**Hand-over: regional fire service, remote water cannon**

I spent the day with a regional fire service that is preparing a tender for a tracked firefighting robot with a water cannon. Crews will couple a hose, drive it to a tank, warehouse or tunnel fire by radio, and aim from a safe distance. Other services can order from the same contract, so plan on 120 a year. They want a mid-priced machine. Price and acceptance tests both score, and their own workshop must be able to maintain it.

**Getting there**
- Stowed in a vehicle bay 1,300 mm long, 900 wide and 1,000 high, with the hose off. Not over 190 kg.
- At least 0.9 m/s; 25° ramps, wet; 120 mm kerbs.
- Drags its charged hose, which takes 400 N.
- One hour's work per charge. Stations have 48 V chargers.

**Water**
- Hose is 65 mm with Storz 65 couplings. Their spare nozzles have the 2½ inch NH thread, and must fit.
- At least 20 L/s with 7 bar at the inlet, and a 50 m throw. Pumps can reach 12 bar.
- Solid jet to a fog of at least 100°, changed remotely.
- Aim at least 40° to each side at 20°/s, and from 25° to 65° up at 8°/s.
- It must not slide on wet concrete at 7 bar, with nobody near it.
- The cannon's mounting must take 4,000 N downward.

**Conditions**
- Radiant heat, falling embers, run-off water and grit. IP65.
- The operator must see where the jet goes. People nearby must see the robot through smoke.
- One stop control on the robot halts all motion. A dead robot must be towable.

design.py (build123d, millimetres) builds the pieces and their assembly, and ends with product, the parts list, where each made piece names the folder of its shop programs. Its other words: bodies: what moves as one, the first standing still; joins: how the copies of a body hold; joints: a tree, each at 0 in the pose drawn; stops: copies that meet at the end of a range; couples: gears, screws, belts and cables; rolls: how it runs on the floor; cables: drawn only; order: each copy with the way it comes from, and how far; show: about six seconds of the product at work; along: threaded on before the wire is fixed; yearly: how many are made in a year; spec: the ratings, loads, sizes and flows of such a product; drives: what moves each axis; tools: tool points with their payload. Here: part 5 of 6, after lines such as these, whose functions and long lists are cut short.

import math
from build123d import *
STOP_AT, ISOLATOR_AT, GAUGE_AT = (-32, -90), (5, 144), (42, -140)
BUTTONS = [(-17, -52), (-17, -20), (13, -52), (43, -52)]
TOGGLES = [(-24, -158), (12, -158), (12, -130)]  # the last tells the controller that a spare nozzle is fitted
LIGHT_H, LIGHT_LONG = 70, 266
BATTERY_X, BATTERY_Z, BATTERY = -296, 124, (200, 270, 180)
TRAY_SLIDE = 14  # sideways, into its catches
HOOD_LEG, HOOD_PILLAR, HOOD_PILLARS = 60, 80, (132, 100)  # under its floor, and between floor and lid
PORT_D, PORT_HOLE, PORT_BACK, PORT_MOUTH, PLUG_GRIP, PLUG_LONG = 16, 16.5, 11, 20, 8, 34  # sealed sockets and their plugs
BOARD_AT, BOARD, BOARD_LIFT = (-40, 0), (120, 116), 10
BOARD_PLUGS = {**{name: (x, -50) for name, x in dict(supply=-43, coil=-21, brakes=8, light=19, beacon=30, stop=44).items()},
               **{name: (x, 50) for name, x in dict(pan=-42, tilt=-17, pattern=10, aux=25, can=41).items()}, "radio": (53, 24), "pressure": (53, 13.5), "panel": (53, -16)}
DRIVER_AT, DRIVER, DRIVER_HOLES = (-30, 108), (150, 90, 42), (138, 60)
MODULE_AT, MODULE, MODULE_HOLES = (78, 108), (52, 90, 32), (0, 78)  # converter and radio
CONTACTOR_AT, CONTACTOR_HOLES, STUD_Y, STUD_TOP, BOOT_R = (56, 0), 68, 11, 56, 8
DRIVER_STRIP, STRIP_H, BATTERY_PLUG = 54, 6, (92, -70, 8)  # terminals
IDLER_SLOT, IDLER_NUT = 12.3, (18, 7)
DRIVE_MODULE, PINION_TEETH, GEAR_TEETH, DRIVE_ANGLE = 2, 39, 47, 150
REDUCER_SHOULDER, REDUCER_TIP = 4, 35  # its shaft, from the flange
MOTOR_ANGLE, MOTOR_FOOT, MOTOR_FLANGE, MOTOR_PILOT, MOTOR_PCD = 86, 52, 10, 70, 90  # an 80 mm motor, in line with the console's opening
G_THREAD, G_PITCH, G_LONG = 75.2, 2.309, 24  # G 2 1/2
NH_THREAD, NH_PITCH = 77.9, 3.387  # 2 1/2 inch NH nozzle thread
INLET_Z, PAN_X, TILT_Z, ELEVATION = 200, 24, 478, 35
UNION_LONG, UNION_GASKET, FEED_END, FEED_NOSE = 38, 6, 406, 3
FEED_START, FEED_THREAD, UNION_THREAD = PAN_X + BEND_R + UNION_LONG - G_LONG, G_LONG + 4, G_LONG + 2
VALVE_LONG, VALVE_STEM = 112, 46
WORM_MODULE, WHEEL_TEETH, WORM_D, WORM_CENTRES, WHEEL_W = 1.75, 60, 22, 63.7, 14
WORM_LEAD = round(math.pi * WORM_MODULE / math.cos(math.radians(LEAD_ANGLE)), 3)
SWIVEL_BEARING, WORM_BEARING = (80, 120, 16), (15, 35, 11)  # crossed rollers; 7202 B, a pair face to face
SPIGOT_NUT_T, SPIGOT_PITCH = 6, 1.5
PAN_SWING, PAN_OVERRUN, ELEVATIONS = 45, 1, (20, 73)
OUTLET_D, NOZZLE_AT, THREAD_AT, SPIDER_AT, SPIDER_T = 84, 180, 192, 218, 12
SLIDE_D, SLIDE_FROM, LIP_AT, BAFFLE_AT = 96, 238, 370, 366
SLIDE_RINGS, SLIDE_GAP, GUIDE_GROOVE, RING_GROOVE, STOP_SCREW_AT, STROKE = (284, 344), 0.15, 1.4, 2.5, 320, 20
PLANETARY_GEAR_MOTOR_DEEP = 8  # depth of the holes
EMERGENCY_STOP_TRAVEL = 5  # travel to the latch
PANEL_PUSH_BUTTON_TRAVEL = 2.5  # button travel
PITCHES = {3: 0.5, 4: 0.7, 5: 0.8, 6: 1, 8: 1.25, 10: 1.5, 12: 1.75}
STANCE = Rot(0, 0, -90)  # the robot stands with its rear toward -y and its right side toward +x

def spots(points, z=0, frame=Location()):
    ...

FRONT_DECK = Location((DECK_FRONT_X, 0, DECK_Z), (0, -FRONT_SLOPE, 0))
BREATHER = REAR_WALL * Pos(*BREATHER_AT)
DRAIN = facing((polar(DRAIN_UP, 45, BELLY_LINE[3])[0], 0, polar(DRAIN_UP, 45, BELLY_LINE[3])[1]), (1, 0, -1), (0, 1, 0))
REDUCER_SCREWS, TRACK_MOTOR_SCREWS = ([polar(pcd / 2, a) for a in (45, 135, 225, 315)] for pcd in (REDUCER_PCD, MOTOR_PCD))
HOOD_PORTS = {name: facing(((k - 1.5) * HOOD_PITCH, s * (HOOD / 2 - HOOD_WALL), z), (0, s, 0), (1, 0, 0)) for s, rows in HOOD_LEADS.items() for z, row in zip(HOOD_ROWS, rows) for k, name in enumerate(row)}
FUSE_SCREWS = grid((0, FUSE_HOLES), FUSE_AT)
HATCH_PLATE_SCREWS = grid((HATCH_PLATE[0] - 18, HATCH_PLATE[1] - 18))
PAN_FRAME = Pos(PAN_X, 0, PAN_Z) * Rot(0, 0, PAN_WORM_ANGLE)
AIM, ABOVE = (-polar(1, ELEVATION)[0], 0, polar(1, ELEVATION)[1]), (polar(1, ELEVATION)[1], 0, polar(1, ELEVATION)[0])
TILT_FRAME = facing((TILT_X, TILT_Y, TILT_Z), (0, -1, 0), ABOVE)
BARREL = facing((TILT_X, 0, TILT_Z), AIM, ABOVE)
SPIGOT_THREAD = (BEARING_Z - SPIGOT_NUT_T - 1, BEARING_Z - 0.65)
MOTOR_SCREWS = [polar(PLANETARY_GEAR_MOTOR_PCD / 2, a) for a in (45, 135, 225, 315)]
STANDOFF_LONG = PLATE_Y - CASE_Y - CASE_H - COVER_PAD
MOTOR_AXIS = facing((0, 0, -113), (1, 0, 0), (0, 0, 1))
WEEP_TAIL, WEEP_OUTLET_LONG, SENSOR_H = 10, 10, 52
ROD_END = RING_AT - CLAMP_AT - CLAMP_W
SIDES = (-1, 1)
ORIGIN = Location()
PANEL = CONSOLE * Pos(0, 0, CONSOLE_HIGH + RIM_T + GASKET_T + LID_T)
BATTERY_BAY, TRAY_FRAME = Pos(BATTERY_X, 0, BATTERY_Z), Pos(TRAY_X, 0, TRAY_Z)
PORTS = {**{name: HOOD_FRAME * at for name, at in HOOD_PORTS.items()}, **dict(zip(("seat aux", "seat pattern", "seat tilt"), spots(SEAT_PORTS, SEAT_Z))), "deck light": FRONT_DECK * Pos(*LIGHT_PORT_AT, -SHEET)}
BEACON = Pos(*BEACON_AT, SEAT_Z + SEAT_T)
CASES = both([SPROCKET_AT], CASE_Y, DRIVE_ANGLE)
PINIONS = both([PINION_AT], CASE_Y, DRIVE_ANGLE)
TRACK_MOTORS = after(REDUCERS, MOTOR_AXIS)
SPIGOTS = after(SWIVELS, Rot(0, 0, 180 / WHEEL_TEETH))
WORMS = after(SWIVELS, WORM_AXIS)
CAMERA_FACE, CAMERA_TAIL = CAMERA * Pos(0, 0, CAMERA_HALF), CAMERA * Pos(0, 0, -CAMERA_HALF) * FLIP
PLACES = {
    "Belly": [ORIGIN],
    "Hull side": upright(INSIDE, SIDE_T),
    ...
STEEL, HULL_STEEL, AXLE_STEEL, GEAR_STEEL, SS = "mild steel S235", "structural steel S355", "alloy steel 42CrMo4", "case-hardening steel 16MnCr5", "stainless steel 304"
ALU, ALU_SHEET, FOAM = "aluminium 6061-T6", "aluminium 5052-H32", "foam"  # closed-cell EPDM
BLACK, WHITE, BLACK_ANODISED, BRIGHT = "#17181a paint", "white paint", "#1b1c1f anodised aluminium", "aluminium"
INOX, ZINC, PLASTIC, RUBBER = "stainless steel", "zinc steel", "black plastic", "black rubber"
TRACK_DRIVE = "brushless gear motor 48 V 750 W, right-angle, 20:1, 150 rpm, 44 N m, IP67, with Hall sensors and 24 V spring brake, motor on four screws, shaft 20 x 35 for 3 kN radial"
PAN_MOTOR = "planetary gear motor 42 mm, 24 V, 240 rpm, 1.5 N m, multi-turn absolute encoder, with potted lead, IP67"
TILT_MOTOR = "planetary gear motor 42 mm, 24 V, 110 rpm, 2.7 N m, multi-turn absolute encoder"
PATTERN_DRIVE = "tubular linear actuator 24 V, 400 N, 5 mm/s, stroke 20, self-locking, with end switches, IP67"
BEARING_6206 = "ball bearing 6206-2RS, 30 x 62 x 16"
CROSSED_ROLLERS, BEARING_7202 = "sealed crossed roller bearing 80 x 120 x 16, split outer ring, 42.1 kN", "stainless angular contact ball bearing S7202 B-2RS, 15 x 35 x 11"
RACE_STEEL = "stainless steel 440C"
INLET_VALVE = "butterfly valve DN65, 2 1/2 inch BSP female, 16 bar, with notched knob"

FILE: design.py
HOSE = "fire hose DN65 bound to a Storz 65 coupling, with its 2 1/2 inch BSP inlet adapter"
ISOLATOR, TOGGLE = "rotary battery isolator switch 48 V 100 A, on and off with detents, sealed flange for two M5, IP67", "toggle switch 24 V 10 A, M12, with sealing boot"
E_STOP, PUSH_BUTTON = "emergency stop button 22 mm, 40 mm head, twist release, 2 NC", "panel push button 19 mm, momentary, flush, 5 A"
FLOODLIGHT, WARNING_LAMP = "LED light bar 24 V 54 W, IP67", "LED warning beacon 24 V 6 W, amber, M12 stud, IP65"


def thread(d, pitch, start, end, male=False):
    point = lambda p: list(p) if isinstance(p, tuple) else [0, 0, p]
    return {"male": male, "d": d, "pitch": pitch, "from": point(start), "to": point(end)}


def made(material, finish, threads=None):
    return {"material": material, "finish": finish, **({"threads": threads} if threads else {})}


def bought(name, finish=None, material=None, grams=None, threads=None):
    return {key: value for key, value in dict(bought=name, finish=finish, material=material, grams=grams, threads=threads).items() if value}


def stainless(name):
    return bought(name, INOX, "stainless steel A2")


def pillar(d, long, grams):
    return bought(f"hexagon standoff M{d} x {long}, male and female", INOX, "stainless steel", grams, [thread(d, PITCHES[d], 0, -9, True), thread(d, PITCHES[d], long, long - 14)])


GEARBOX_TAPS = [thread(4, 0.7, (*p, 0), (*p, -PLANETARY_GEAR_MOTOR_DEEP)) for p in MOTOR_SCREWS]
REDUCER_TAPS = [thread(d, PITCHES[d], tuple(at.position), tuple((at * Pos(0, 0, -13)).position)) for d, places in ((6, spots(REDUCER_SCREWS)), (5, spots(TRACK_MOTOR_SCREWS, MOTOR_FOOT, MOTOR_AXIS))) for at in places]
PIECES = {
    "Belly": made(STEEL, BLACK),
    "Hull side": made(HULL_STEEL, BLACK),
    "Cross tube": made(HULL_STEEL, BLACK),
    "Tow eye": made(HULL_STEEL, BLACK),
    "Deck": made(STEEL, BLACK),
    "Console front": made(STEEL, BLACK),
    "Console back": made(STEEL, BLACK),
    "Console rim": made(STEEL, BLACK),
    "Frame pad": made(STEEL, BLACK),
    "Drive seat": made(HULL_STEEL, BLACK),
    "Battery tray": made(STEEL, BLACK),
    "Battery stop": made(STEEL, BLACK),
    "Tray post": made(STEEL, BLACK),
    "Tray catch": made(STEEL, BLACK),
    "Scupper guard": made(STEEL, BLACK),
    "Deck nut": bought("self-clinching blind nut M6, closed end", ZINC, "steel", 7, [thread(6, 1, -0.9, 10.5)]),
    "Strap nut": bought("CLINCH M6"),
    "Wall nut": bought("self-clinching blind nut M5, closed end", ZINC, "steel", 3.8, [thread(5, 0.8, -0.9, 8.5)]),
    "Front gasket": made(FOAM, RUBBER),
    "Lid spacer": bought("spacer ring 6.4 x 12 x 2, stainless", INOX, SS, 1.3),
    "Front lid": made(ALU_SHEET, BLACK),
    "Lid liner": bought("self-adhesive heat mat of needled silica felt, foil faced, 222 x 314 x 6", "aluminium", "silica felt", 75),
    "Nose liner": bought("self-adhesive heat mat of needled silica felt, foil faced, 392 x 120 x 6, with a hole of 30", "aluminium", "silica felt", 50),
    "Lid screw": stainless("ISO7380 M6x16"),
    "Rear gasket": made(FOAM, RUBBER),
    "Panel spacer": bought("spacer ring 5.3 x 9 x 2, stainless", INOX, SS, 0.65),
    "Rear cover": made(ALU_SHEET, "#2a2a2c paint"),
    "Rear cover screw": stainless("ISO7380 M5x12"),
    "Panel gasket": made(FOAM, RUBBER),
    "Control panel": made(ALU_SHEET, "#3a404a paint"),
    "Panel screw": bought("ISO7380 M5x12", "blackened steel"),
    "Switch guard": made(ALU, "#2f9be0 paint"),
    "Guard screw": stainless("ISO7380 M5x16"),
    "Main switch": bought(ISOLATOR, PLASTIC, "pa6", 180),
    "Switch knob": bought(ISOLATOR, PLASTIC, "pa6", 20),
    "Stop button": bought(E_STOP, PLASTIC, "pa6", 14, [thread(22, 1.5, -13, -0.5, True)]),
    "Stop button head": bought(E_STOP, "red plastic", "pa6", 14),
    "Stop button nut": bought(E_STOP, "grey plastic", "pa6", 4, [thread(22, 1.5, -8.1, -2)]),
    "Stop button contacts": bought(E_STOP, "grey plastic", "pa6", 28),
    "Push button": bought(PUSH_BUTTON, INOX, "stainless steel 304", 21.6, [thread(19, 1, 0, -16, True)]),
    "Push button cap": bought(PUSH_BUTTON, INOX, "stainless steel 304", 3.6),
    "Push button nut": bought(PUSH_BUTTON, "nickel", "brass", 4.2, [thread(19, 1, -2, -5)]),
    "Toggle switch": bought(TOGGLE, PLASTIC, "pa6", 22, [thread(12, 1, 0, 6, True)]),
    "Toggle boot": bought(TOGGLE, PLASTIC, "brass", 5, [thread(12, 1, 0, 7)]),
    "Battery gauge": bought("LED bar display 3.3 V for the state of charge, M12 stud, IP67", "white plastic", "pc", 15, [thread(12, 1.5, 0, -12, True)]),
    "Charge socket": bought("charging socket 58 V 20 A, M24, with screw cap, IP67", "aluminium", "aluminium", 90, [thread(24, 1.5, 0, -18, True)]),
    "Charge socket nut": bought("panel nut M24x1.5", "nickel", "brass", 12, [thread(24, 1.5, 0, 5)]),
    "Service socket": bought("service socket for CAN and brake release, 5 pins, M16, with cap, IP67", "nickel", "brass", 25, [thread(16, 1.5, 0, -14, True)]),
    "Service socket nut": bought("panel nut M16x1.5", "nickel", "brass", 5, [thread(16, 1.5, 0, 4)]),
    "Whip aerial": bought("whip antenna 433 MHz, M12 bulkhead foot", PLASTIC, "steel", 70, [thread(12, 1.5, 0, -12, True)]),
    "Stub aerial": bought("stub antenna 2.4 GHz, M12 bulkhead foot", PLASTIC, "abs", 30, [thread(12, 1.5, 0, -12, True)]),
    "Breather drain": bought("breather drain plug M12 x 1.5 with sealing ring, IP66", "grey plastic", "pa6", 2.5, [thread(12, 1.5, 0, -10, True)]),
    "Driving camera": bought("thermal camera 256 x 192, 56 deg wide, 24 V 3 W, M12 stud with sealing ring and potted lead, IP67", BLACK, "aluminium", 180, [thread(12, 1.5, 0, -12, True)]),
    "Weep outlet": bought("skin fitting M12 x 1.5 with sealing ring, tail for a 4 mm hose, brass", "brass", "brass", 15, [thread(12, 1.5, 0, WEEP_OUTLET_LONG, True)]),
    "Scupper valve": bought("umbrella check valve 50 mm, preloaded to open at 0.5 mbar, for a 2 mm seat, silicone", RUBBER, "silicone rubber", 4),
    "Panel nut": bought("panel nut M12x1.5", "nickel", "brass", 3, [thread(12, 1.5, 0, 4)]),
    "Gland": bought("GLAND M12", "nickel"),
    "Lead socket": bought("circular panel socket M16 x 1, keyed, rear mounting, with O-ring and potted leads, 60 V 16 A, IP68", PLASTIC, "pa6", 9, [thread(PORT_D, 1, 0, PORT_MOUTH, True)]),
    "Lead socket nut": bought("panel nut M16x1", "nickel", "brass", 2.8, [thread(PORT_D, 1, 0, 3)]),
    "Lead plug": bought("circular cable plug M16 x 1, keyed, with cable grip, 60 V 16 A, IP68", PLASTIC, "pa6", 12, [thread(PORT_D, 1, -PLUG_GRIP, 0)]),
    "Light bracket": made(STEEL, BLACK),
    "Bracket screw": stainless("ISO7380 M6x12"),
    "Light bar": bought(FLOODLIGHT, BLACK, "aluminium", 1100, [thread(8, 1.25, (0, s * LIGHT_LONG / 2, 0), (0, s * (LIGHT_LONG / 2 - 16), 0)) for s in SIDES]),
    "Light lens": bought(FLOODLIGHT, "clear", "pc", 55),
    "Light screw": stainless("ISO7380 M8x16"),
    "Spray head": made("brass C360", "brass", [thread(16, 1.5, -16, -3, True), thread(9.73, 0.907, -16, -7)]),
    "Spray nozzle": bought("full-cone spray nozzle insert M6, 120 deg, 4 L/min at 8 bar, brass", "brass", "brass", 1.5, [thread(6, 1, 0, -7, True)]),
    "Spray head seal": bought("bonded seal M16, 16.7 x 24 x 1.5, nitrile", ZINC, "steel", 2.3),
    "Spray head nut": stainless("ISO4035 M16x1.5"),
    "Hose barb": bought("hose barb fitting G1/8, hose 8 mm, straight, brass", "brass", "brass", 13.2, [thread(9.728, 0.907, -0.907, -7, True)]),
    "Hose clamp": bought("stepless ear clamp for a 12 mm hose", INOX, SS, 1.3),
    "Battery": bought("lithium battery pack 48 V 40 Ah with two handles, protection board, thermistor, 60 A load fuse and 25 A charging fuse, IP67", "#27508c plastic", "cells in a steel case", 16000),
    "Battery strap": made(STEEL, ZINC),
    "Strap pad": made(FOAM, RUBBER),
    "Strap screw": bought("ISO7380 M6x10"),
    "Electronics tray": made(ALU_SHEET, "aluminium"),
    "Tray nut": bought("CLINCH M4"),
    "Tray screw": bought("ISO4762 M5x12"),
    "Board standoff": bought("self-clinching blind standoff M3 x 10, closed end", ZINC, "steel", 0.8, [thread(3, 0.5, BOARD_LIFT, BOARD_LIFT - 6)]),
    "Controller board": made("FR4", "green"),
    "Board screw": bought("ISO4762 M3x6"),
    "Board hood": made("aluminium 6063-T6", "aluminium"),
    "Hood floor": made(ALU_SHEET, "aluminium"),
    "Hood leg": pillar(4, HOOD_LEG, 25),
    "Hood pillar": pillar(4, HOOD_PILLAR, 26),
    "Hood gasket": made(FOAM, RUBBER),
    "Hood lid": made("PC", "clear"),
    "Hood screw": bought("sealing screw M4 x 12, button head with O-ring", INOX, "stainless steel A2", 1.5, [thread(4, 0.7, 0, -12, True)]),
    "Fuse holder": bought("sealed fuse holder with blade fuse 2 A 58 V, breaking 1000 A, IP67", PLASTIC, "pa6", 16),
    "Motor driver": bought("brushless motor driver 48 V, 25 A, 60 A peak, CAN, potted, IP67", "dark grey paint", "aluminium", 600),
    "Converter": bought("DC-DC converter 48 V to 24 V, 15 A, potted, IP67, with input fuse", "aluminium", "aluminium", 280),
    "Radio": bought("radio receiver 433 MHz with 2.4 GHz link for two video channels and a 24 V camera outlet, 24 V 9 W with that camera, IP67", PLASTIC, "aluminium", 150),
    "Contactor": bought("sealed DC contactor 100 A, coil 24 V 6 W, with auxiliary contact and terminal boots", PLASTIC, "pa6", 190),
    "Module screw": bought("ISO4762 M4x10"),
    "Track reducer": bought(TRACK_DRIVE, "aluminium", "steel and aluminium", 3300, REDUCER_TAPS),
    "Track motor": bought(TRACK_DRIVE, BLACK, "steel and copper", 2700),
    "Track brake": bought(TRACK_DRIVE, ZINC, "steel", 700),
    "Track motor screw": stainless("ISO4762 M5x20"),
    "Reducer shaft": bought(TRACK_DRIVE, "steel", "steel", 175, [thread(6, 1, REDUCER_TIP, REDUCER_TIP - 16)]),
    "Pinion key": bought("parallel key DIN6885 A 6 x 6 x 28, steel C45", "steel", "steel C45", 7.55),
    "Pinion": made(GEAR_STEEL, "blackened steel"),
    "Pinion washer": bought("shaft end washer 6.4 x 25 x 2", ZINC, "steel", 7),
    "Pinion screw": bought("socket head screw M6 x 16 with nylon locking patch", ZINC, "steel", 6, [thread(6, 1, 0, -16, True)]),
    "Gear case": made(ALU, BLACK_ANODISED),
    "Reducer screw": bought("ISO4762 M6x25"),
    "Flange screw": bought("ISO4762 M8x16", ZINC, "steel 10.9"),
    "Case dowel": bought("ISO2338 5x14"),
    "Sprocket shaft": made("steel C45", ZINC),
    "Gear key": bought("square-ended parallel key DIN6885 B 8 x 7 x 12, steel C45", "steel", "steel C45", 5.3),
    "Sprocket key": bought("square-ended parallel key DIN6885 B 8 x 7 x 12, steel C45", "steel", "steel C45", 5.3),
    "Final gear": made(GEAR_STEEL, "blackened steel"),
    "Case cover": made(ALU, BLACK_ANODISED),
    "Cover bearing": bought(BEARING_6206, "steel", "bearing steel", 140),
    "Cover bearing inner": bought(BEARING_6206, "steel", "bearing steel", 60),
    "Bearing spacer": made(STEEL, "steel"),
    "Cover circlip": bought("bore circlip DIN 472 62 x 2, groove 65 x 2.15", "blackened steel", "spring steel", 12),
    "Shaft seal": bought("rotary shaft seal 40 x 62 x 7, type AS, nbr", RUBBER, "rubber", 24),
    "Case screw": stainless("ISO7380 M6x16"),
    "Seal sleeve": made(SS, INOX),
    "Shaft ring": bought("ORING 30x2"),
    "Sprocket": made("steel C45", BLACK),
    "Shaft spacer": made(ALU, BLACK_ANODISED),
    "Track drum": made(ALU, BLACK_ANODISED),
    "Drum screw": stainless("ISO4762 M6x12"),
    "Shaft washer": bought("extra large washer ISO7094 M12, 44 x 4", "blackened steel", "steel", 43),
    "Shaft bolt": stainless("ISO4017 M12x25"),
    "Track frame": made("aluminium 7075-T6", BLACK_ANODISED),
    "Frame washer": stainless("ISO7089 M10"),
    "Frame bolt": stainless("ISO4017 M10x25"),
    "Frame post": made(ALU, BLACK_ANODISED),
    "Post bolt": stainless("ISO4017 M10x25"),
    "Idler axle": made(AXLE_STEEL, ZINC),
    "Idler nut": bought("T-slot nut DIN 508 M10 x 12, class 10", ZINC, "steel", 21, [thread(10, 1.5, -IDLER_NUT[1], IDLER_NUT[1])]),
    "Idler washer": bought("heavy washer DIN 7349 M10, 25 x 4", ZINC, "steel", 13),
    "Idler bolt": bought("ISO4017 M10x170", ZINC, "steel 10.9"),
    "Outer axle": made(AXLE_STEEL, ZINC),
    "Road axle": made(AXLE_STEEL, ZINC),
    "Axle washer": bought("large washer ISO7093 M12, 37 x 3", ZINC, "steel", 22),
    "Axle bolt": stainless("ISO4017 M12x25"),
    "Tension block": made(STEEL, ZINC),
    "Block screw": stainless("ISO4762 M6x20"),
    "Jack nut": stainless("ISO4032 M8"),
    "Jack screw": bought("socket head screw M8 x 100, fully threaded", INOX, "stainless steel A2", 38, [thread(8, 1.25, 0, -100, True)]),
    "Idler": made(ALU, BLACK_ANODISED),
    "Front wheel": made(ALU, BLACK_ANODISED),
    "Top roller": made(ALU, BLACK_ANODISED),
    "Road wheel": made(ALU, BLACK_ANODISED),
    "Wheel bearing": bought("BEARING 6204", "blackened steel"),
    "Wheel bearing inner": bought("BEARING 6204"),
    "Outer spacer": made(ALU, BRIGHT),
    "Road spacer": made(ALU, BRIGHT),
    "Wheel washer": bought("large washer ISO7093 M8, 24 x 2", INOX, "stainless steel", 6),
    "Wheel bolt": stainless("ISO4017 M8x16"),
    "Track": bought("flame-retardant rubber track with aramid cords and a steel drive bar in each cleat, bare between the tooth windows, 140 wide, 46 links of 49", "#34363a rubber", "rubber", 8200),
    "Plate standoff": pillar(6, STANDOFF_LONG, 87),
    "Side plate": made(ALU_SHEET, "#d01c24 paint"),
    "Plate rib": made(ALU_SHEET, "#d01c24 paint"),
    "Plate washer": bought("large washer ISO7093 M10, 30 x 2.5", INOX, "stainless steel", 12),
    "Front plate washer": bought("mudguard washer M10, 40 x 2.5", INOX, "stainless steel", 23),
    "Plate bolt": stainless("ISO4017 M10x25"),
    "Plate screw": stainless("ISO7380 M6x16"),
    "Seat gasket": made(FOAM, RUBBER),
    "Monitor seat": made(ALU, BLACK),
    "Seat screw": stainless("ISO7380 M6x20"),
    "Beacon base": bought(WARNING_LAMP, PLASTIC, "abs", 160, [thread(12, 1.5, 0, -18, True)]),
    "Beacon lens": bought(WARNING_LAMP, "#f47216 plastic", "pc", 75),
    "Cage base": made(STEEL, WHITE),
    "Lower hoop": made(STEEL, WHITE),
    "Upper hoop": made(STEEL, WHITE),
    "Cage ring": made(STEEL, WHITE),
    "Cage screw": stainless("ISO7380 M5x10"),
    "Pan pedestal": made(ALU, BLACK_ANODISED),
    "Pedestal seal": bought("rotary shaft seal 85 x 105 x 10, type AS, nbr", RUBBER, "rubber", 50),
    "Pedestal screw": stainless("ISO4762 M6x45"),
    "Worm housing": made(ALU, BLACK_ANODISED),
    "Housing seal": bought("rotary shaft seal 85 x 105 x 10, type AS, nbr", RUBBER, "rubber", 50),
    "Tilt stop screw": stainless("ISO4762 M6x12"),
    "Swivel socket": made(SS, INOX),
    "Socket screw": stainless("ISO4762 M5x20"),
    "Socket seal": bought("ORING 77x3"),
    "Weep barb": bought("miniature hose nipple M5 for a 4 mm hose, 7 across flats, brass", "brass", "brass", 2.5, [thread(5, 0.8, 0, -5, True)]),
    "Pan spigot": made(SS, INOX, [thread(SWIVEL_BEARING[0], SPIGOT_PITCH, *SPIGOT_THREAD, True)]),
    "Tilt spigot": made(SS, INOX, [thread(SWIVEL_BEARING[0], SPIGOT_PITCH, *SPIGOT_THREAD, True)]),
    "Stop arm": made(SS, INOX),
    "Swivel bearing": bought(CROSSED_ROLLERS, "steel", "bearing steel", 402),
    "Swivel bearing inner": bought(CROSSED_ROLLERS, "steel", "bearing steel", 298),
    "Wheel key": bought("parallel key DIN6885 A 6 x 6 x 16, steel C45", "steel", "steel C45", 4),
    "Worm wheel": bought("throated worm wheel, module 1.75, 60 teeth, for a single-start right-hand worm of 22, CuSn12, bored 80 and keywayed to order", "bronze", "phosphor bronze", 580),
    "Spigot nut": made("stainless steel 303", INOX, [thread(SWIVEL_BEARING[0], SPIGOT_PITCH, 0, SPIGOT_NUT_T)]),
    "Worm": made("stainless steel 420", INOX),
    "Worm bearing": bought(BEARING_7202, INOX, RACE_STEEL, 32),
    "Worm bearing inner": bought(BEARING_7202, INOX, RACE_STEEL, 14),
    "Worm circlip": bought("bore circlip DIN 472 35 x 1.5, groove 37 x 1.6", INOX, "stainless spring steel", 3.5),
    "Grease nipple": bought("grease nipple DIN 71412 A M6", ZINC, "steel", 2.5, [thread(6, 1, 0, -5, True)]),
    "Motor adapter": made(ALU, BLACK_ANODISED),
    "Adapter screw": stainless("ISO4762 M4x16"),
    "Pan gearbox": bought(PAN_MOTOR, "steel", "steel and zinc", 350, GEARBOX_TAPS),
    "Pan motor": bought(PAN_MOTOR, ZINC, "zinc steel", 352),
    "Pan motor shaft": bought(PAN_MOTOR, "steel", "steel C45", 12),
    "Tilt gearbox": bought(TILT_MOTOR, "steel", "steel and zinc", 350, GEARBOX_TAPS),
    "Tilt motor": bought(TILT_MOTOR, ZINC, "zinc steel", 352),
    "Tilt motor shaft": bought(TILT_MOTOR, "steel", "steel C45", 12),
    "Gearbox screw": bought("ISO4762 M4x30"),
    "Motor dog": made("stainless steel 303", INOX),
    "Worm set screw": bought("ISO4026 M4x5"),
    "Motor cover": made(SS, INOX),
    "Motor cap": made(SS, INOX),
    "Motor cover seal": bought("ORING 41x1.5"),
    "Motor cover screw": stainless("ISO7380 M3x8"),
    "Hand knob": made(ALU, BLACK_ANODISED),
    "Knob set screw": stainless("ISO4026 M5x10"),
    "Elbow": bought("mandrel bend 90 deg of 3 inch OD tube, 76.2 x 3, centre-line radius 76.2, cut at its tangents", INOX, SS, 650),
    "Loop pipe": made(SS, INOX),
    "Return bend": bought("mandrel bend 180 deg of 3 inch OD tube, 76.2 x 3, 152.4 between centres, cut at its tangents", INOX, SS, 1300),
    "Pipe union": made(SS, INOX, [thread(G_THREAD, G_PITCH, UNION_LONG - UNION_THREAD, UNION_LONG)]),
    "Union gasket": bought("flat gasket for a 2 1/2 inch BSP union, 66 x 75 x 7, EPDM", RUBBER, "rubber EPDM", 8),
    "Feed pipe": made(SS, INOX, [thread(G_THREAD, G_PITCH, *ends, True) for ends in ((FEED_NOSE, FEED_THREAD), (FEED_END - FEED_START - FEED_THREAD, FEED_END - FEED_START))]),
    "Pressure sensor": bought("pressure transmitter 0 to 16 bar, 24 V, 4 to 20 mA, G1/8, M12 socket, IP67", INOX, "stainless steel 316", 55, [thread(9.728, 0.907, -0.907, -7, True)]),
    "Bulkhead gasket": made(FOAM, RUBBER),
    "Bulkhead ring": made(ALU, BLACK_ANODISED),
    "Pinch screw": stainless("ISO4762 M6x30"),
    "Bulkhead washer": bought("heavy washer DIN 7349 M5, 15 x 2", INOX, "stainless steel", 2.4),
    "Bulkhead screw": stainless("ISO7380 M5x25"),
    "Valve body": bought(INLET_VALVE, "#9aa09c paint", "aluminium", 1100, [thread(G_THREAD, G_PITCH, z, z + G_LONG) for z in (0, VALVE_LONG - G_LONG)]),
    "Valve disc": bought(INLET_VALVE, INOX, "stainless steel 304", 330),
    "Inlet coupling": bought(HOSE, "#c4283a paint", "aluminium", 600, [thread(G_THREAD, G_PITCH, -G_LONG, 0, True)]),
    "Hose coupling": bought(HOSE, "#4f6f96 paint", "aluminium", 420),
    "Hose tail": bought(HOSE, "aluminium", "aluminium", 300),
    "Fire hose": bought(HOSE, "#e6e2d8 fabric", "fabric", 130),
    "Hose binding": bought(HOSE, "#7a4630 paint", "steel wire", 25),
    "Outlet": made(SS, INOX, [thread(NH_THREAD, NH_PITCH, THREAD_AT + 5.5, SPIDER_AT, True)]),
    "Outlet seal": bought("ORING 80x2.5"),
    "Nozzle body": made(ALU, BRIGHT, [thread(NH_THREAD, NH_PITCH, THREAD_AT, SPIDER_AT)]),
    "Nozzle lug": bought("pin lug for a hose spanner, 14 x 11, M6 stud", INOX, "stainless steel 304", 14, [thread(6, 1, 0, -5, True)]),
    "Grip ring": bought("ORING 98x5"),
    "Sleeve seal": bought("ORING 91x3"),
    "Sleeve guide ring": {**bought("PTFE guide band 3.9 x 1.5, scarf-cut to 297", "white plastic", "ptfe", 3.8), "flexible": True},
    "Spider": made(SS, INOX),
    "Baffle stem": made("stainless steel 303", INOX, [thread(10, 1.5, SPIDER_AT - 15, SPIDER_AT + 9, True), thread(10, 1.5, BAFFLE_AT - 5, BAFFLE_AT + 12, True)]),
    "Stem nut": stainless("ISO7040 M10"),
    "Baffle": made(ALU, BRIGHT, [thread(10, 1.5, BAFFLE_AT - 5, BAFFLE_AT + 12)]),
    "Pattern sleeve": made(ALU, BRIGHT),
    "Bumper": made("HDPE", "#45484c plastic"),
    "Actuator ring": made(ALU, BLACK_ANODISED),
    "Ring screw": stainless("ISO7380 M4x16"),
    "Sleeve stop": stainless("ISO4026 M6x16"),
    "Clamp saddle": made(ALU, BLACK_ANODISED),
    "Clamp cap": made(ALU, BLACK_ANODISED),
    "Clamp screw": stainless("ISO4762 M6x45"),
    "Actuator body": bought(PATTERN_DRIVE, "aluminium", "aluminium", 260, [thread(6, 1, 0, 12)]),
    "Actuator rod": bought(PATTERN_DRIVE, INOX, "stainless steel", 50, [thread(6, 1, ROD_END, ROD_END - 14)]),
    "Actuator screw": stainless("ISO4762 M6x40"),
    "Rod screw": stainless("ISO7380 M6x20"),
    "Camera cheek": made(ALU_SHEET, BLACK),
    "Tower screw": bought("ISO7380 M6x12", "blackened steel"),
    "Camera rail": made(ALU, WHITE),
    "Rail screw": bought("ISO7380 M5x12", "blackened steel"),
    "Camera tube": made("aluminium 6063-T6", WHITE),
    "Camera back": made(ALU, WHITE),
    "Camera front": made(ALU, WHITE),
    "Camera seal": bought("ORING 81x2"),
    "Camera grommet": bought("push-in rubber cable grommet for a 12 mm hole, 6 mm cable", RUBBER, "rubber EPDM", 0.8),
    "Camera window": bought("toughened glass disc 60 x 4", "clear", "glass", 28),
    "Camera module": bought("colour camera module 1080p, 24 V 3 W, with lens", PLASTIC, "aluminium", 140),
    "Camera module screw": bought("ISO4762 M3x8"),
    "Camera foot screw": stainless("ISO7380 M5x25"),
    "Shield spacer": bought("spacer sleeve 5.3 x 8 x 6, nylon", "white plastic", "pa6", 0.2),
    "Sun shield": made(ALU_SHEET, WHITE),
    "Shield screw": stainless("ISO7380 M5x20"),
}
for piece, entry in PIECES.items():
    if "bought" not in entry:
        entry["folder"] = piece.lower().replace(" ", "_")


def every(*pieces):
    return [f"{piece}-{k + 1}" for piece in pieces for k in range(len(PLACES[piece]))]


def share(k, of, *pieces):
    """The k-th of so many equal shares of each piece's copies: a side, a swivel or a wheel."""
    return [name for piece in pieces for name in every(piece)[len(PLACES[piece]) * k // of : len(PLACES[piece]) * (k + 1) // of]]


def place_of(copy):
    piece, _, number = copy.rpartition("-")
    return PLACES[piece][int(number) - 1]


def point(frame, *at):
    return [round(v, 3) for v in (frame * Pos(*(at or (0, 0, 0)))).position]


def way(frame, *along):
    return [round(v, 5) for v in (frame * Pos(*along)).position - frame.position]


def stood(vector, digits=5):
    """A point or direction of the hull's frame, as the robot stands."""
    return [round(v, digits) + 0 for v in (STANCE * Pos(*vector)).position]


def put(names, travel=60, along=(0, 0, 1), by=None):
    """Steps that bring copies in along their own z, or along the axes of the frame by."""
    steps = {}
    for name in [names] if isinstance(names, str) else names:
        steps.setdefault(tuple(way(by or place_of(name), *along)), []).append(name)
    return [{"put": group, "from": stood(direction), "travel": travel} for direction, group in steps.items()]


def led(names, frame, *moves):
    """A step whose way out is several straight moves."""
    return [{"put": [names] if isinstance(names, str) else names, "path": [stood(way(frame, *move)) for move in moves]}]


def group(name, first, *steps):
    return [{"group": name, "steps": [{"put": [first] if isinstance(first, str) else first}, *sum(steps, [])]}]


def joined(how, ones, others):
    return [[a, b, how] for a, b in zip(ones, others * len(ones) if len(others) == 1 else others)]


BELOW = (0, 0, -1)
WHEELS = [wheel for k in (0, 1) for wheel in share(k, 2, "Idler", "Front wheel", "Top roller", "Road wheel")]
SPACERS = [spacer for k in (0, 1) for spacer in share(k, 2, "Outer spacer", "Road spacer")]
HANDS, TURNS = ("left", "right"), ("pan", "tilt")
WHEEL_NAMES = [f"{hand} {name}" for hand in HANDS for name in ("idler", "front wheel", "top roller", "road wheel 1", "road wheel 2", "road wheel 3")]
SWIVEL_FIXED = ("Worm housing", "Swivel socket", "Socket screw", "Socket seal", "Swivel bearing", "Worm bearing", "Worm circlip", "Grease nipple", "Motor adapter", "Adapter screw", "Gearbox screw")
SWIVEL_TURNING = ("Swivel bearing inner", "Wheel key", "Worm wheel", "Spigot nut", "Stop arm")
WORM_TURNING = ("Worm", "Worm bearing inner", "Motor dog", "Worm set screw")
ON_HOOD, ON_SEAT, ON_DECK = slice(len(HOOD_PORTS)), slice(len(HOOD_PORTS), -1), slice(-1, None)  # of the sockets, their nuts and their plugs
FOR_TRAY, FOR_FUSE = slice(-len(FUSE_SCREWS)), slice(-len(FUSE_SCREWS), None)  # of the modules' screws and nuts

BODIES = {
    "hull": ["Belly-1"],
    **{f"{hand} sprocket": share(k, 2, "Sprocket shaft", "Gear key", "Sprocket key", "Shaft ring", "Final gear", "Cover bearing inner", "Bearing spacer", "Seal sleeve", "Sprocket", "Shaft spacer", "Track drum", "Drum screw", "Shaft washer", "Shaft bolt") for k, hand in enumerate(HANDS)},
    **{f"{hand} pinion": share(k, 2, "Reducer shaft", "Pinion key", "Pinion", "Pinion washer", "Pinion screw") for k, hand in enumerate(HANDS)},
    **{name: [WHEELS[k], *share(k, len(WHEELS), "Wheel bearing")] for k, name in enumerate(WHEEL_NAMES)},
    "turret": ["Pan spigot-1", "Elbow-2", "Gland-1", *share(0, 2, *SWIVEL_TURNING), *share(1, 2, *SWIVEL_FIXED), *every("Loop pipe", "Return bend", "Housing seal", "Tilt stop screw", "Tilt gearbox", "Tilt motor", "Motor cover", "Motor cap", "Motor cover seal", "Motor cover screw")],
    "pan worm": ["Pan motor shaft-1", *share(0, 2, *WORM_TURNING)],
    "tilt worm": ["Tilt motor shaft-1", *share(1, 2, *WORM_TURNING), *every("Hand knob", "Knob set screw")],
    "barrel": ["Tilt spigot-1", "Elbow-3", "Gland-2", *share(1, 2, *SWIVEL_TURNING), *every(
        "Outlet", "Outlet seal", "Nozzle body", "Nozzle lug", "Grip ring", "Sleeve seal", "Sleeve guide ring", "Spider", "Baffle stem", "Stem nut", "Baffle", "Clamp saddle", "Clamp cap", "Clamp screw", "Actuator body", "Actuator screw",
        "Camera cheek", "Tower screw", "Camera rail", "Rail screw", "Camera tube", "Camera back", "Camera front", "Camera seal", "Camera grommet", "Camera window", "Camera module", "Camera module screw", "Camera foot screw", "Shield spacer", "Sun shield", "Shield screw")],
    "sleeve": every("Pattern sleeve", "Bumper", "Actuator ring", "Ring screw", "Sleeve stop", "Actuator rod", "Rod screw"),
    "valve": ["Valve disc-1"],
    "main switch": ["Switch knob-1"],
    "stop button": ["Stop button head-1"],
    **{f"button {k + 1}": [cap] for k, cap in enumerate(every("Push button cap"))},
}

# Pipe threads are made up with anaerobic sealant. Screws that turn, shake, stop the sleeve or pass into the hull go in with thread locker.
# Liquid gasket closes the metal faces of gear cases, drive seats, pedestal, worm housings and adapters, and the feet of the hood's pillars. None of these is drawn
JOINS = [
    # MIG welds of the hull, the board's box, the side plates and the beacon's cage
    *joined("weld", every("Hull side", "Tow eye", "Battery tray", "Battery stop", "Tray post", "Tray catch", "Scupper guard"), ["Belly-1"]),
    *joined("weld", every("Battery stop"), ["Battery tray-1"]),
    *joined("weld", every("Hull side", "Console front", "Console back"), ["Deck-1"]),
    *joined("weld", every("Console front", "Console back"), ["Console rim-1"]),
    *[join for k in (0, 1) for join in joined("weld", share(k, 2, "Frame pad", "Drive seat") + every("Cross tube"), share(k, 2, "Hull side"))],
    ["Board hood-1", "Hood floor-1", "weld"],
    *joined("weld", every("Plate rib"), every("Side plate")),
    *joined("weld", every("Lower hoop", "Upper hoop"), ["Cage base-1"]),
    *[[ring, hoop, "weld"] for ring in every("Cage ring") for hoop in every("Lower hoop", "Upper hoop")],
    # TIG welds of the waterway, under purge
    *joined("weld", ["Swivel socket-1", "Pipe union-1"], ["Elbow-1"]),
    *joined("weld", ["Pan spigot-1", "Loop pipe-1"], ["Elbow-2"]),
    *joined("weld", ["Loop pipe-1", "Swivel socket-2"], ["Return bend-1"]),
    *joined("weld", ["Tilt spigot-1", "Outlet-1"], ["Elbow-3"]),
    ["Motor cap-1", "Motor cover-1", "weld"],
    *joined("weld", every("Stop arm"), every("Pan spigot", "Tilt spigot")),
    # Self-clinching nuts hold by the sheet that flows into their grooves, not by a tight shank
    *joined("press", every("Deck nut"), ["Deck-1"]),
    *joined("press", every("Wall nut"), ["Belly-1"]),
    *joined("press", every("Strap nut"), ["Battery tray-1"]),
    *joined("press", every("Tray nut")[FOR_TRAY], ["Electronics tray-1"]),
    *joined("press", every("Tray nut")[FOR_FUSE] + every("Board standoff"), ["Hood floor-1"]),
    # Bearings, dowels and seals
    *[join for k, wheel in enumerate(WHEELS) for join in joined("press", share(k, len(WHEELS), "Wheel bearing"), [wheel])],
    *[join for k in (0, 1) for pieces, into in (
        (("Case dowel",), "Gear case"), (("Cover bearing", "Shaft seal"), "Case cover"), (("Final gear", "Cover bearing inner"), "Sprocket shaft"), (("Worm bearing inner",), "Worm"), (("Worm bearing",), "Worm housing"))
      for join in joined("press", share(k, 2, *pieces), share(k, 2, into))],
    ["Pedestal seal-1", "Pan pedestal-1", "press"],
    ["Housing seal-1", "Worm housing-2", "press"],
    ["Camera grommet-1", "Camera tube-1", "press"],
    ["Bumper-1", "Pattern sleeve-1", "snap"],
    *joined("snap", every("Scupper valve"), ["Belly-1"]),
    *joined("snap", every("Cover circlip"), every("Case cover")),
    *[join for k in (0, 1) for join in joined("snap", share(k, 2, "Worm circlip"), share(k, 2, "Worm housing"))],
    ["Camera window-1", "Camera front-1", "glue"],
    *joined("glue", every("Strap pad"), every("Battery strap")),
    *joined("glue", every("Lid liner", "Nose liner", "Hood gasket"), every("Front lid", "Belly", "Hood lid")),
    ["Light lens-1", "Light bar-1", "glue"],
    *joined("clamp", every("Clamp saddle", "Clamp cap"), ["Outlet-1"]),
    ["Bulkhead ring-1", "Feed pipe-1", "clamp"],
]


def hinge(name, on, moves, frame, axis, **more):
    return {"name": name, "type": "hinge", "on": on, "moves": moves, "at": stood(point(frame)), "axis": stood(axis), **more}


def pushed(name, cap, case, travel):
    return {"name": name, "type": "slide", "on": "hull", "moves": name, "at": stood(point(place_of(cap))), "axis": stood(way(PANEL, 0, 0, -1)), "range": [0, travel], "holds_by": [case, cap]}  # a spring inside holds it out


FORWARD = (0, -1, 0)  # wheels turn about it when the robot drives ahead

JOINTS = [
    *[hinge(f"{hand} track", "hull", f"{hand} sprocket", CASES[k], FORWARD) for k, hand in enumerate(HANDS)],
    *[hinge(f"{hand} pinion", "hull", f"{hand} pinion", PINIONS[k], FORWARD) for k, hand in enumerate(HANDS)],
    *[hinge(name, "hull", name, place_of(wheel), FORWARD) for name, wheel in zip(WHEEL_NAMES, WHEELS)],
    hinge("pan", "hull", "turret", PAN_FRAME, (0, 0, 1), range=[-PAN_SWING, PAN_SWING]),
    hinge("pan worm", "hull", "pan worm", WORMS[0], way(WORMS[0], 0, 0, 1)),
    hinge("tilt", "turret", "barrel", TILT_FRAME, (0, 1, 0), range=[end - ELEVATION for end in ELEVATIONS]),
    hinge("tilt worm", "turret", "tilt worm", WORMS[1], AIM),
    {"name": "pattern", "type": "slide", "on": "barrel", "moves": "sleeve", "at": stood(point(BARREL, 0, 0, STOP_SCREW_AT)), "axis": stood(AIM), "range": [-STROKE, 0]},
    hinge("valve", "hull", "valve", place_of("Valve disc-1"), (0, 0, 1), range=[0, 90], holds_by=["Valve body-1", "Valve disc-1"]),
    hinge("main switch", "hull", "main switch", place_of("Switch knob-1"), way(PANEL, 0, 0, 1), range=[0, 90], holds_by=["Main switch-1", "Switch knob-1"]),
    pushed("stop button", "Stop button head-1", "Stop button-1", EMERGENCY_STOP_TRAVEL),
    *[pushed(f"button {k + 1}", cap, case, PANEL_PUSH_BUTTON_TRAVEL) for k, (cap, case) in enumerate(zip(every("Push button cap"), every("Push button")))],
]

COUPLES = [
    *[{"follows": f"{hand} pinion", "drive": f"{hand} track", "ratio": -GEAR_TEETH / PINION_TEETH, "between": share(k, 2, "Pinion", "Final gear")} for k, hand in enumerate(HANDS)],
    *[{"follows": name, "drive": f"{HANDS[k // 6]} track", "between": [WHEELS[k], f"Sprocket-{k // 6 + 1}"], "belt": f"Track-{k // 6 + 1}"} for k, name in enumerate(WHEEL_NAMES)],
    {"follows": "pan worm", "drive": "pan", "ratio": -WHEEL_TEETH, "between": ["Worm-1", "Worm wheel-1"]},
    {"follows": "tilt worm", "drive": "tilt", "ratio": WHEEL_TEETH, "between": ["Worm-2", "Worm wheel-2"]},
]

DRIVES = [
    # 2.39 N m x 20 x 47/39 x 0.88; 125 rpm on a cord radius of 78 is 1.0 m/s
    *[{"joint": f"{hand} track", "by": share(k, 2, "Track reducer", "Reducer shaft"), "rated": 50, "peak": 120, "speed": 746, "brake": True} for k, hand in enumerate(HANDS)],
    # These have no brakes: the 60:1 worms, of 40% efficiency, and the actuator's screw lock themselves
    {"joint": "pan", "by": ["Pan gearbox-1", "Pan motor shaft-1"], "rated": 36, "peak": 45, "speed": 24, "brake": True},
    {"joint": "tilt", "by": ["Tilt gearbox-1", "Tilt motor shaft-1"], "rated": 64, "peak": 80, "speed": 10, "brake": True},
    {"joint": "pattern", "by": ["Actuator body-1", "Actuator rod-1"], "rated": 400, "peak": 500, "speed": 5, "brake": True},
]


def hull_steps():
    return [
        {"put": ["Belly-1"]},
        *put(every("Wall nut"), 20),
        *put(every("Scupper guard"), 20, BELOW),
        *put(every("Tray post", "Tray catch"), 320, by=ORIGIN),
        *group("battery tray", "Battery tray-1", put(every("Strap nut"), 15)),
        *put("@battery tray", 260, by=ORIGIN),
        *put(every("Battery stop"), 320, by=ORIGIN),
        *[step for k in (0, 1) for step in group(f"{HANDS[k]} side", share(k, 2, "Hull side"), put(share(k, 2, "Frame pad", "Drive seat"), 30, by=CASES[k]), [] if k else put(every("Cross tube"), 30))
          + put(f"@{HANDS[k]} side", 40 if k else 430, by=CASES[k])],
        *put(every("Tow eye"), 20, (1, 0, 0)),
        *group("deck", "Deck-1", put(every("Deck nut"), 15), put(every("Console front"), 30), put(every("Console back"), 30), put(every("Console rim"), 30)),
        *put("@deck", 120, by=ORIGIN),
        *put("Breather drain-1", 20),
        *put("Weep outlet-1", 30, BELOW),
        *[step for nut, at in zip(every("Panel nut")[3:], (BREATHER, DRAIN)) for step in led(nut, ORIGIN, way(at, 0, 0, -35), (0, 0, 280))],
        *led(every("Scupper valve"), ORIGIN, (0, 0, -7.3), (0, 60, 0)),
        *put("Driving camera-1", 30),
        *led("Panel nut-6", ORIGIN, (130, 0, 0), (0, 0, 260)),  # between the cross tubes and out of the front hatch
        *stretched(["Nose liner-1"]),
        *put(every("Spray head seal"), 10),
        *put(every("Spray head", "Whip aerial", "Stub aerial", "Charge socket", "Service socket"), 30),
        *put(every("Spray nozzle"), 15),
        *put(every("Charge socket nut", "Service socket nut") + every("Panel nut")[:2], 25),
        *led(every("Lead socket")[ON_DECK], FRONT_DECK, (0, 0, -24), (80, 0, 0), (0, -40, 0), (0, 0, 80)),
        *put(every("Lead socket nut")[ON_DECK], 25),
        *[step for piece in ("Spray head nut", "Hose barb") for k, s in enumerate(SIDES) for step in led(every(piece)[k], ORIGIN, (0, -s * 90, 0), (-100, 0, 0), (0, 0, 100))],
    ]


def running_gear_steps(k):
    hand, out, side = HANDS[k], CASES[k], lambda *pieces: share(k, 2, *pieces)
    on_wheel = lambda n, *pieces: share(n, len(WHEELS), *pieces)
    wheels = []
    for n in range(6 * k, 6 * k + 6):
        near, far = zip(on_wheel(n, "Wheel bearing"), on_wheel(n, "Wheel bearing inner"))
        wheels += group(WHEEL_NAMES[n], WHEELS[n], put(near, 25, BELOW), put(SPACERS[n], 130), put(far, 25)) + put(f"@{WHEEL_NAMES[n]}", 150, by=out)
    near, far = zip(side("Cover bearing"), side("Cover bearing inner"))
    shaft = group(f"{hand} shaft", side("Sprocket shaft"), put(side("Gear key"), 15, (1, 0, 0)), put(side("Final gear"), 165))
    cover = group(f"{hand} cover", side("Case cover"), put(far, 60, BELOW), put(side("Cover circlip"), 45, BELOW), put(side("Bearing spacer"), 45, BELOW), put(near, 25, BELOW), put(side("Shaft seal"), 15, BELOW),
                  shaft, put(f"@{hand} shaft", 150, BELOW, out))
    reducer = group(f"{hand} reducer", side("Track reducer", "Reducer shaft"), put(side("Pinion key"), 15))
    return [
        # The final drive is built and closed at the bench, on its reducer; it goes in from outside, and its flange is screwed to the hull at once
        *group(f"{hand} drive", side("Gear case"), put(side("Case dowel"), 20), reducer, put(f"@{hand} reducer", 50, BELOW, out), put(side("Reducer screw"), 60), put(side("Pinion"), 45), put(side("Pinion washer"), 15), put(side("Pinion screw"), 25),
               cover, put(f"@{hand} cover", 35, by=out), put(side("Case screw"), 75), stretched(side("Shaft ring")), put(side("Seal sleeve"), 100)),
        *put(f"@{hand} drive", 180, by=out),
        *put(side("Flange screw"), 60),
        *group(f"{hand} frame", side("Track frame"), put(side("Outer axle", "Road axle", "Frame post", "Tension block"), 20), put(side("Idler nut"), 15, BELOW), put(side("Axle washer"), 15), put(side("Axle bolt", "Post bolt", "Block screw"), 35),
               put(side("Jack nut"), 15), put(side("Jack screw"), 110)),
        *put(f"@{hand} frame", 60, by=out),
        *put(side("Frame washer"), 170),
        *put(side("Frame bolt"), 190),
        *put(side("Idler axle"), 20),
        *wheels,
        *put(side("Wheel washer", "Idler washer"), 15),
        *put(side("Wheel bolt", "Idler bolt"), 180),
        *put(side("Sprocket key"), 15, (1, 0, 0)),
        *group(f"{hand} drums", side("Sprocket"), put(side("Track drum"), 20), put(side("Drum screw"), 70)),
        *put(f"@{hand} drums", 140, by=out),
        *[step for piece in ("Shaft spacer", "Shaft washer", "Shaft bolt", "Plate standoff") for step in put(side(piece), 130)],
        {"put": side("Track"), "in_place": "wound"},  # the endless track is laid on with the idler off its axle, then tensioned to 800 N
        *group(f"{hand} plate", side("Side plate"), put(side("Plate rib"), 15, by=out)),
        *put(f"@{hand} plate", 30, by=out),
        *put(side("Plate washer", "Front plate washer"), 15),
        *put(side("Plate bolt", "Plate screw"), 35),
    ]


def stretched(names):  # O-rings and gaskets are stretched into place, mats and strips unrolled and hose clamps pinched shut
    return [{"put": names, "in_place": "opened"}]


def swivel_steps(k):
    """Wheel, bearing and worm go onto a spigot that stands in its housing."""
    own, frame = lambda *pieces: share(k, 2, *pieces), SPIGOTS[k]
    return [
        *led(own("Wheel key")[0], frame, (8, 0, 0), (0, 0, -70)),
        *put(own("Worm wheel"), 70, BELOW),
        *put(own("Swivel bearing", "Swivel bearing inner"), 50, BELOW),
        *put(own("Spigot nut"), 40, BELOW),
        {**led(own("Worm")[0], WORMS[k], (0, 0, 42), (0, 0, 110))[0], "lead": WORM_LEAD, "at": stood(point(WORMS[k]))},
        *[step for n, along in enumerate((BELOW, (0, 0, 1))) for step in put([own("Worm bearing")[n], own("Worm bearing inner")[n]], 45, along) + put(own("Worm circlip")[n], 45, along)],
        *put(own("Grease nipple"), 15),
    ]


def gearmotor_steps(k, moves, screw_moves=()):
    own, name = lambda *pieces: share(k, 2, *pieces), TURNS[k].capitalize()
    return [
        *group(f"{TURNS[k]} motor", every(f"{name} gearbox", f"{name} motor", f"{name} motor shaft"), put(own("Motor dog"), 25, BELOW), put(own("Worm set screw"), 15), put(own("Motor adapter"), 40, BELOW), put(own("Gearbox screw"), 45)),
        *led(f"@{TURNS[k]} motor", WORMS[k], (0, 0, 15), *moves),
        *led(own("Adapter screw"), WORMS[k], (0, 0, 175), *screw_moves),
    ]


def barrel_steps():
    camera = group(
        "camera", "Camera front-1", put("Camera window-1", 15), put("Camera module-1", 40, BELOW), put(every("Camera module screw"), 70), stretched(["Camera seal-1"]), put("Camera tube-1", 110, BELOW),
        group("camera back", "Camera back-1", stretched(["Camera seal-2"])), put("@camera back", 35, by=CAMERA_TAIL), put("Camera grommet-1", 15),
        put("Camera rail-1", 20, (-1, 0, 0)), put(every("Camera foot screw") + ["Gland-2"], 35), put(every("Shield spacer"), 15), put("Sun shield-1", 290), put(every("Shield screw"), 30),
        put("Camera cheek-1", 20), put("Camera cheek-2", 20, BELOW), put(every("Rail screw"), 20))
    nozzle = group(
        "nozzle", "Nozzle body-1", stretched(every("Sleeve seal", "Sleeve guide ring", "Grip ring")), put(every("Nozzle lug"), 15), group("stem", "Baffle stem-1", put("Spider-1", 35, BELOW), put("Stem nut-1", 20)), put("@stem", 210, BELOW, BARREL), put("Baffle-1", 30))
    return group(
        "barrel", "Elbow-3", put("Tilt spigot-1", 20, BELOW), put("Stop arm-2", 20, (1, 0, 0)), put("Outlet-1", 20), stretched(["Outlet seal-1"]), nozzle, put("@nozzle", 50, by=BARREL),
        put(every("Clamp saddle", "Clamp cap"), 70, (1, 0, 0)), put(every("Clamp screw"), 55), put(every("Actuator body", "Actuator rod"), 30, (1, 0, 0)), put("Actuator screw-1", 50),
        group("sleeve", "Pattern sleeve-1", put("Bumper-1", 20), put("Actuator ring-1", 15, BELOW), put(every("Ring screw"), 25)), put("@sleeve", 130, by=BARREL), put(["Sleeve stop-1", "Rod screw-1"], 30),
        camera, put("@camera", 80, (1, 0, 0), BARREL), put(every("Tower screw"), 20),
        group("tilt housing", "Worm housing-2", put("Housing seal-1", 15, BELOW), put(every("Tilt stop screw"), 20)), put("@tilt housing", 90, BELOW, TILT_FRAME), swivel_steps(1), gearmotor_steps(1, [(0, 0, 140)]),
        put("Hand knob-1", 25, BELOW), put("Knob set screw-1", 15),
        stretched(["Motor cover seal-1"]), group("motor cover", "Motor cover-1", put("Motor cap-1", 15), put("Gland-1", 15)), put("@motor cover", 160, by=WORMS[1]), put(every("Motor cover screw"), 15))


def monitor_steps():
    seat = group(
        "seat", "Monitor seat-1", group("pedestal", "Pan pedestal-1", put("Pedestal seal-1", 15, BELOW)), put("@pedestal", 25, BELOW, PAN_FRAME),
        put("Worm housing-1", 20, BELOW), put(every("Pedestal screw"), 65),
        put(every("Lead socket")[ON_SEAT], 30, BELOW), put(every("Lead socket nut")[ON_SEAT] + every("Beacon base", "Beacon lens"), 30),
        group("cage", "Cage base-1", put("Lower hoop-1", 15), put("Upper hoop-1", 130), put("Cage ring-1", 100), put("Cage ring-2", 40)), put("@cage", 110, by=BEACON), put(every("Cage screw"), 20))
    riser = group("riser", "Elbow-1", put("Swivel socket-1", 20), put("Pipe union-1", 20), put("Weep barb-1", 15), stretched(share(0, 2, "Socket seal") + ["Union gasket-1"]))
    return group(
        "monitor", "Elbow-2", put("Pan spigot-1", 20, BELOW), put("Stop arm-1", 20, (1, 0, 0)), put("Loop pipe-1", 20), put("Return bend-1", 20), put("Swivel socket-2", 20), stretched(share(1, 2, "Socket seal")),
        seat, put("@seat", 130, BELOW, PAN_FRAME), swivel_steps(0), riser, put("@riser", 45, BELOW, PAN_FRAME), put(share(0, 2, "Socket screw"), 25))


def on_wall(piece, side):
    return [name for name in every(piece)[ON_HOOD] if side * place_of(name).position.Y > 0]


def tray_steps():
    sockets = [step for s in SIDES for step in led(on_wall("Lead socket", s), ORIGIN, (0, -s * 40, 0), (0, 0, 70))]
    hood = group("hood", "Hood floor-1", put(every("Tray nut")[FOR_FUSE], 10), put(every("Board standoff"), 20, BELOW), put("Board hood-1", 20), sockets, put(every("Lead socket nut")[ON_HOOD], 25),
                 put("Controller board-1", 90), put(every("Board screw"), 90), put("Fuse holder-1", 90), put(every("Module screw")[FOR_FUSE], 90))
    return group(
        "tray", "Electronics tray-1", put(every("Tray nut")[FOR_TRAY], 10), put(every("Hood leg"), 20), put(every("Motor driver", "Converter", "Radio", "Contactor"), 65), put(every("Module screw")[FOR_TRAY], 80),
        hood, put("@hood", 20, by=ORIGIN), put(every("Hood pillar"), 95), group("hood lid", "Hood lid-1", put("Hood gasket-1", 15, BELOW)), put("@hood lid", 15, by=ORIGIN), put(every("Hood screw"), 20))


ORDER = [
    *hull_steps(),
    *running_gear_steps(0),
    *running_gear_steps(1),
    # Tray and battery go through the front hatch; in service they come out of it with the barrel raised
    *tray_steps(),
    *led("@tray", ORIGIN, (0, -TRAY_SLIDE, 0), (0, 0, 45), (0, TRAY_SLIDE, 0), (-211, 0, 0), (0, 0, 260)),
    *put(every("Tray screw"), 290),
    *put("Seat gasket-1", 130),
    *put(share(1, 2, "Lid spacer"), 15),
    *monitor_steps(),
    *put("@monitor", 250, by=ORIGIN),
    *put(["Seat screw-1", "Seat screw-3", *every("Seat screw")[4:]], 30),
    *led(["Seat screw-2", "Seat screw-4"], ORIGIN, (0, 0, 22), (0, 120, 0)),  # the turret is panned aside to drive these two from above
    *put("Feed pipe-1", 260),
    *led(every("Hose barb")[2:], ORIGIN, (0, 0, 60), way(PANEL, 0, 0, 180)),
    *put("Pressure sensor-1", 200),
    *stretched(every("Hose clamp")),
    *stretched(["Bulkhead gasket-1"]),
    *put("Bulkhead ring-1", 40),
    *put("Pinch screw-1", 70),
    *put(every("Bulkhead washer"), 15),
    *put(every("Bulkhead screw"), 25),
    *put(every("Valve body", "Valve disc"), 35),
    # Each track motor with its brake goes down through the console onto its reducer; in service only the panel comes off for it
    *[step for k in (0, 1) for step in put(share(k, 2, "Track motor", "Track brake"), 260)],
    *put(every("Track motor screw"), 260),
    *group("panel", "Control panel-1", put(every("Switch guard", "Battery gauge"), 25), put(every("Main switch", "Switch knob", "Toggle switch"), 35, BELOW), put(every("Guard screw") + ["Panel nut-3"], 60), put(every("Toggle boot"), 35),
           put(every("Stop button", "Stop button head", "Push button", "Push button cap"), 45), put(every("Stop button nut", "Push button nut"), 45, BELOW), put("Stop button contacts-1", 20, BELOW)),
    *put("Panel gasket-1", 20),
    *put(every("Panel spacer")[len(HATCH_PLATE_SCREWS) :], 15),
    *put("@panel", 60, by=PANEL),
    *put(every("Panel screw"), 20),
    # The pan motor is screwed on, and every lead of the hull plugged into the board's box, through the empty battery bay
    *gearmotor_steps(0, *[[way(WORMS[0].inverse(), -ahead, -30, -6), way(WORMS[0].inverse(), 0, 0, 250)] for ahead in (195, 80)]),
    *[step for s in SIDES for step in led(on_wall("Lead plug", s), ORIGIN, (0, s * 15, 0), (-160, 0, 0), (0, 0, 200))],
    *put("Battery-1", 260),
    *[step for k in (0, 1) for step in group(f"strap {k + 1}", share(k, 2, "Battery strap"), put(share(k, 2, "Strap pad"), 200, BELOW)) + put(f"@strap {k + 1}", 260, by=ORIGIN)],
    *put(every("Strap screw"), 260),
    *put(every("Front gasket", "Rear gasket"), 20),
    *put(share(0, 2, "Lid spacer") + every("Panel spacer")[: len(HATCH_PLATE_SCREWS)], 15),
    *group("lid", "Front lid-1", put("Lid liner-1", 15)),
    *put("@lid", 20, by=FRONT_DECK),
    *[step for piece in ("Lid screw", "Rear cover", "Rear cover screw", "Light bracket", "Bracket screw") for step in put(every(piece), 20)],
    *put(every("Light bar", "Light lens"), 70),
    *put(every("Light screw"), 25),
    # Light bar and barrel plug in from outside
    *put(every("Lead plug")[ON_DECK], 20),
    *barrel_steps(),
    *put("@barrel", 45, by=TILT_FRAME),
    *put(share(1, 2, "Socket screw"), 25),
    *put(every("Lead plug")[ON_SEAT], 20),
    *put(every("Inlet coupling", "Hose coupling", "Hose tail", "Fire hose", "Hose binding"), 35),
]


def lead(d, finish, *corners):
    """A cable through its corners, each rounded to 3.4 diameters. A body's name says what carries the corners after it."""
    body, stops = "hull", []
    for corner in corners:
        if isinstance(corner, str):
            body = corner
        else:
            stops.append((body, Vector(*corner)))
    ways = [(b - a).normalized() for (_, a), (_, b) in zip(stops, stops[1:])]
    through = [(*stops[0], ways[0])]
    for (body, at), before, ahead in zip(stops[1:], ways, ways[1:]):
        leg = 3.4 * d * math.tan(math.radians(before.get_angle(ahead)) / 2)
        through += [(body, at - before * leg, before), (body, at + ahead * leg, ahead)]
    through.append((*stops[-1], ways[-1]))
    return {"d": d, "finish": finish, "through": [[body, stood(at, 1), stood(along, 3)] for body, at, along in through]}


def rising(frame, x, y, z, height):
    """A terminal that faces up or down, and the corner above or below it."""
    at = point(frame, x, y, z)
    return [at, (at[0], at[1], height)]


def plug(name, height, shift=0):
    return rising(place_of("Controller board-1"), BOARD_PLUGS[name][0] + shift, BOARD_PLUGS[name][1], 9, height)


def pigtail(port, name, height, shift=0):
    """The loose cores from a plug of the board to the back of a socket in its box, drawn as one."""
    return lead(3, GREY, *plug(name, height, shift), *behind((0, 0), PORT_BACK + 14, PORT_BACK, frame=PORTS[port]))


def tail(port, out):
    """A sealed plug's tail, and the corner beyond it."""
    return [point(PORTS[port], 0, 0, PORT_MOUTH + PLUG_LONG + z) for z in (0, out)]


def astern(port, out, x):
    """From a plug on the board's box, out and back along the hull's side."""
    at, corner = tail(port, out)
    return [at, corner, (x, *corner[1:])]


def to_seat(port, height):
    """From a plug on the board's box, over the box and up to its socket in the monitor's seat."""
    at, corner = tail(port, 23)
    return [at, corner, (*corner[:2], height), *rising(PORTS[f"seat {port}"], 0, 0, -PORT_BACK, height)[::-1]]


def at_motor(k, x, y, z):
    """A terminal on the front of a track motor or its brake, and the corner ahead of it."""
    return [point(TRACK_MOTORS[k], x, SIDES[k] * out, z) for out in (85, y)]


def driver(k, y, height):
    return rising(PLACES["Motor driver"][k], DRIVER_STRIP, SIDES[k] * y, DRIVER[2] + STRIP_H, height)


def socket(copy, y, height):
    return rising(place_of(copy), 0, y, MODULE[2] + STRIP_H, height)


def stud(side, height, shift=0):
    return rising(place_of("Contactor-1"), shift, side * STUD_Y, STUD_TOP, height)


def pole(y, out):
    return [point(BATTERY_BAY, BATTERY_PLUG[0] + x, BATTERY_PLUG[1] + y, BATTERY[2] + BATTERY_PLUG[2]) for x in (0, out)]


def behind(at, *depths, frame=PANEL):
    return [point(frame, *at, -depth) for depth in depths]


RED, BLUE, GREY, WHITE_LEAD = "red plastic", "blue plastic", "grey plastic", "white plastic"
SWITCH_POLES = [(ISOLATOR_AT[0], ISOLATOR_AT[1] + 12 * s) for s in SIDES]
CONTROLS = [*[(at, 37) for at in (BUTTONS[1], BUTTONS[0], *BUTTONS[2:])], (GAUGE_AT, 15), *[(at, 27) for at in TOGGLES[::-1]]]
CONTACTOR, FUSE_HOLDER = place_of("Contactor-1"), place_of("Fuse holder-1")
PIGTAILS = dict(supply=206, coil=234, brakes=220, light=204, beacon=246, stop=200, pan=202, tilt=210, pattern=230, aux=244, can=200, radio=232, pressure=208, panel=226)  # heights at which they start across the box

# 48 V rail: battery (40 Ah, 60 A fuse) > main switch > contactor > both motor drivers, 2 x 18 A rated. Its leads are silicone, 10 and 6 mm2, those to the converter and the fuse holder too.
#   A relay on the board charges the drivers through 47 ohm before the contactor closes; the holder's 2 A fuse guards that feed's thin lead, plugs and track. The auxiliary contact reports a welded contactor.
#   Each driver feeds its track motor's phases (3 x 6 mm2) and reads its Hall sensors through one hybrid cable, and takes orders over CAN.
#   The charging socket goes to the battery's protection board in 2 x 4 mm2, through the pack's 25 A fuse.
# 24 V rail: main switch > converter (15 A) > controller board, 13 A at most. No two sockets of the board, or of its box, have the same insert and key, and every branch has a fuse of its own:
#   pan and tilt motors (3 A, 3.75 A peak, a 10 A bridge each; their absolute encoders share the cable and the CAN bus), the pattern actuator (1 A, a 3.6 A bridge),
#   both spring brakes (1 A) with the contactor's coil (0.25 A), light bar (2.3 A) and beacon (0.25 A), each through a MOSFET, camera (0.13 A), radio with the driving camera (0.38 A),
#   and the pressure sensor's loop (4 to 20 mA), which the processor reads across 150 ohm.
# 3.3 V rail: on the board, 0.2 A, for the processor, the CAN transceiver and the panel's buttons and switches.
# One NC contact of the stop button feeds the contactor's coil, the brakes, and the relay that gives the three bridges their 24 V: it cuts all five drives and sets the brakes.
#   The other disables the bridges and tells the processor.
# To tow a dead robot, 24 V on two pins of the service socket lifts the brakes.
CABLES = [
    lead(7, RED, *pole(18, 60), (-70, -100, 305), (130, -100, 305), (170, 70, 305), (225, 132, 312), *behind(SWITCH_POLES[0], 90, 45)),
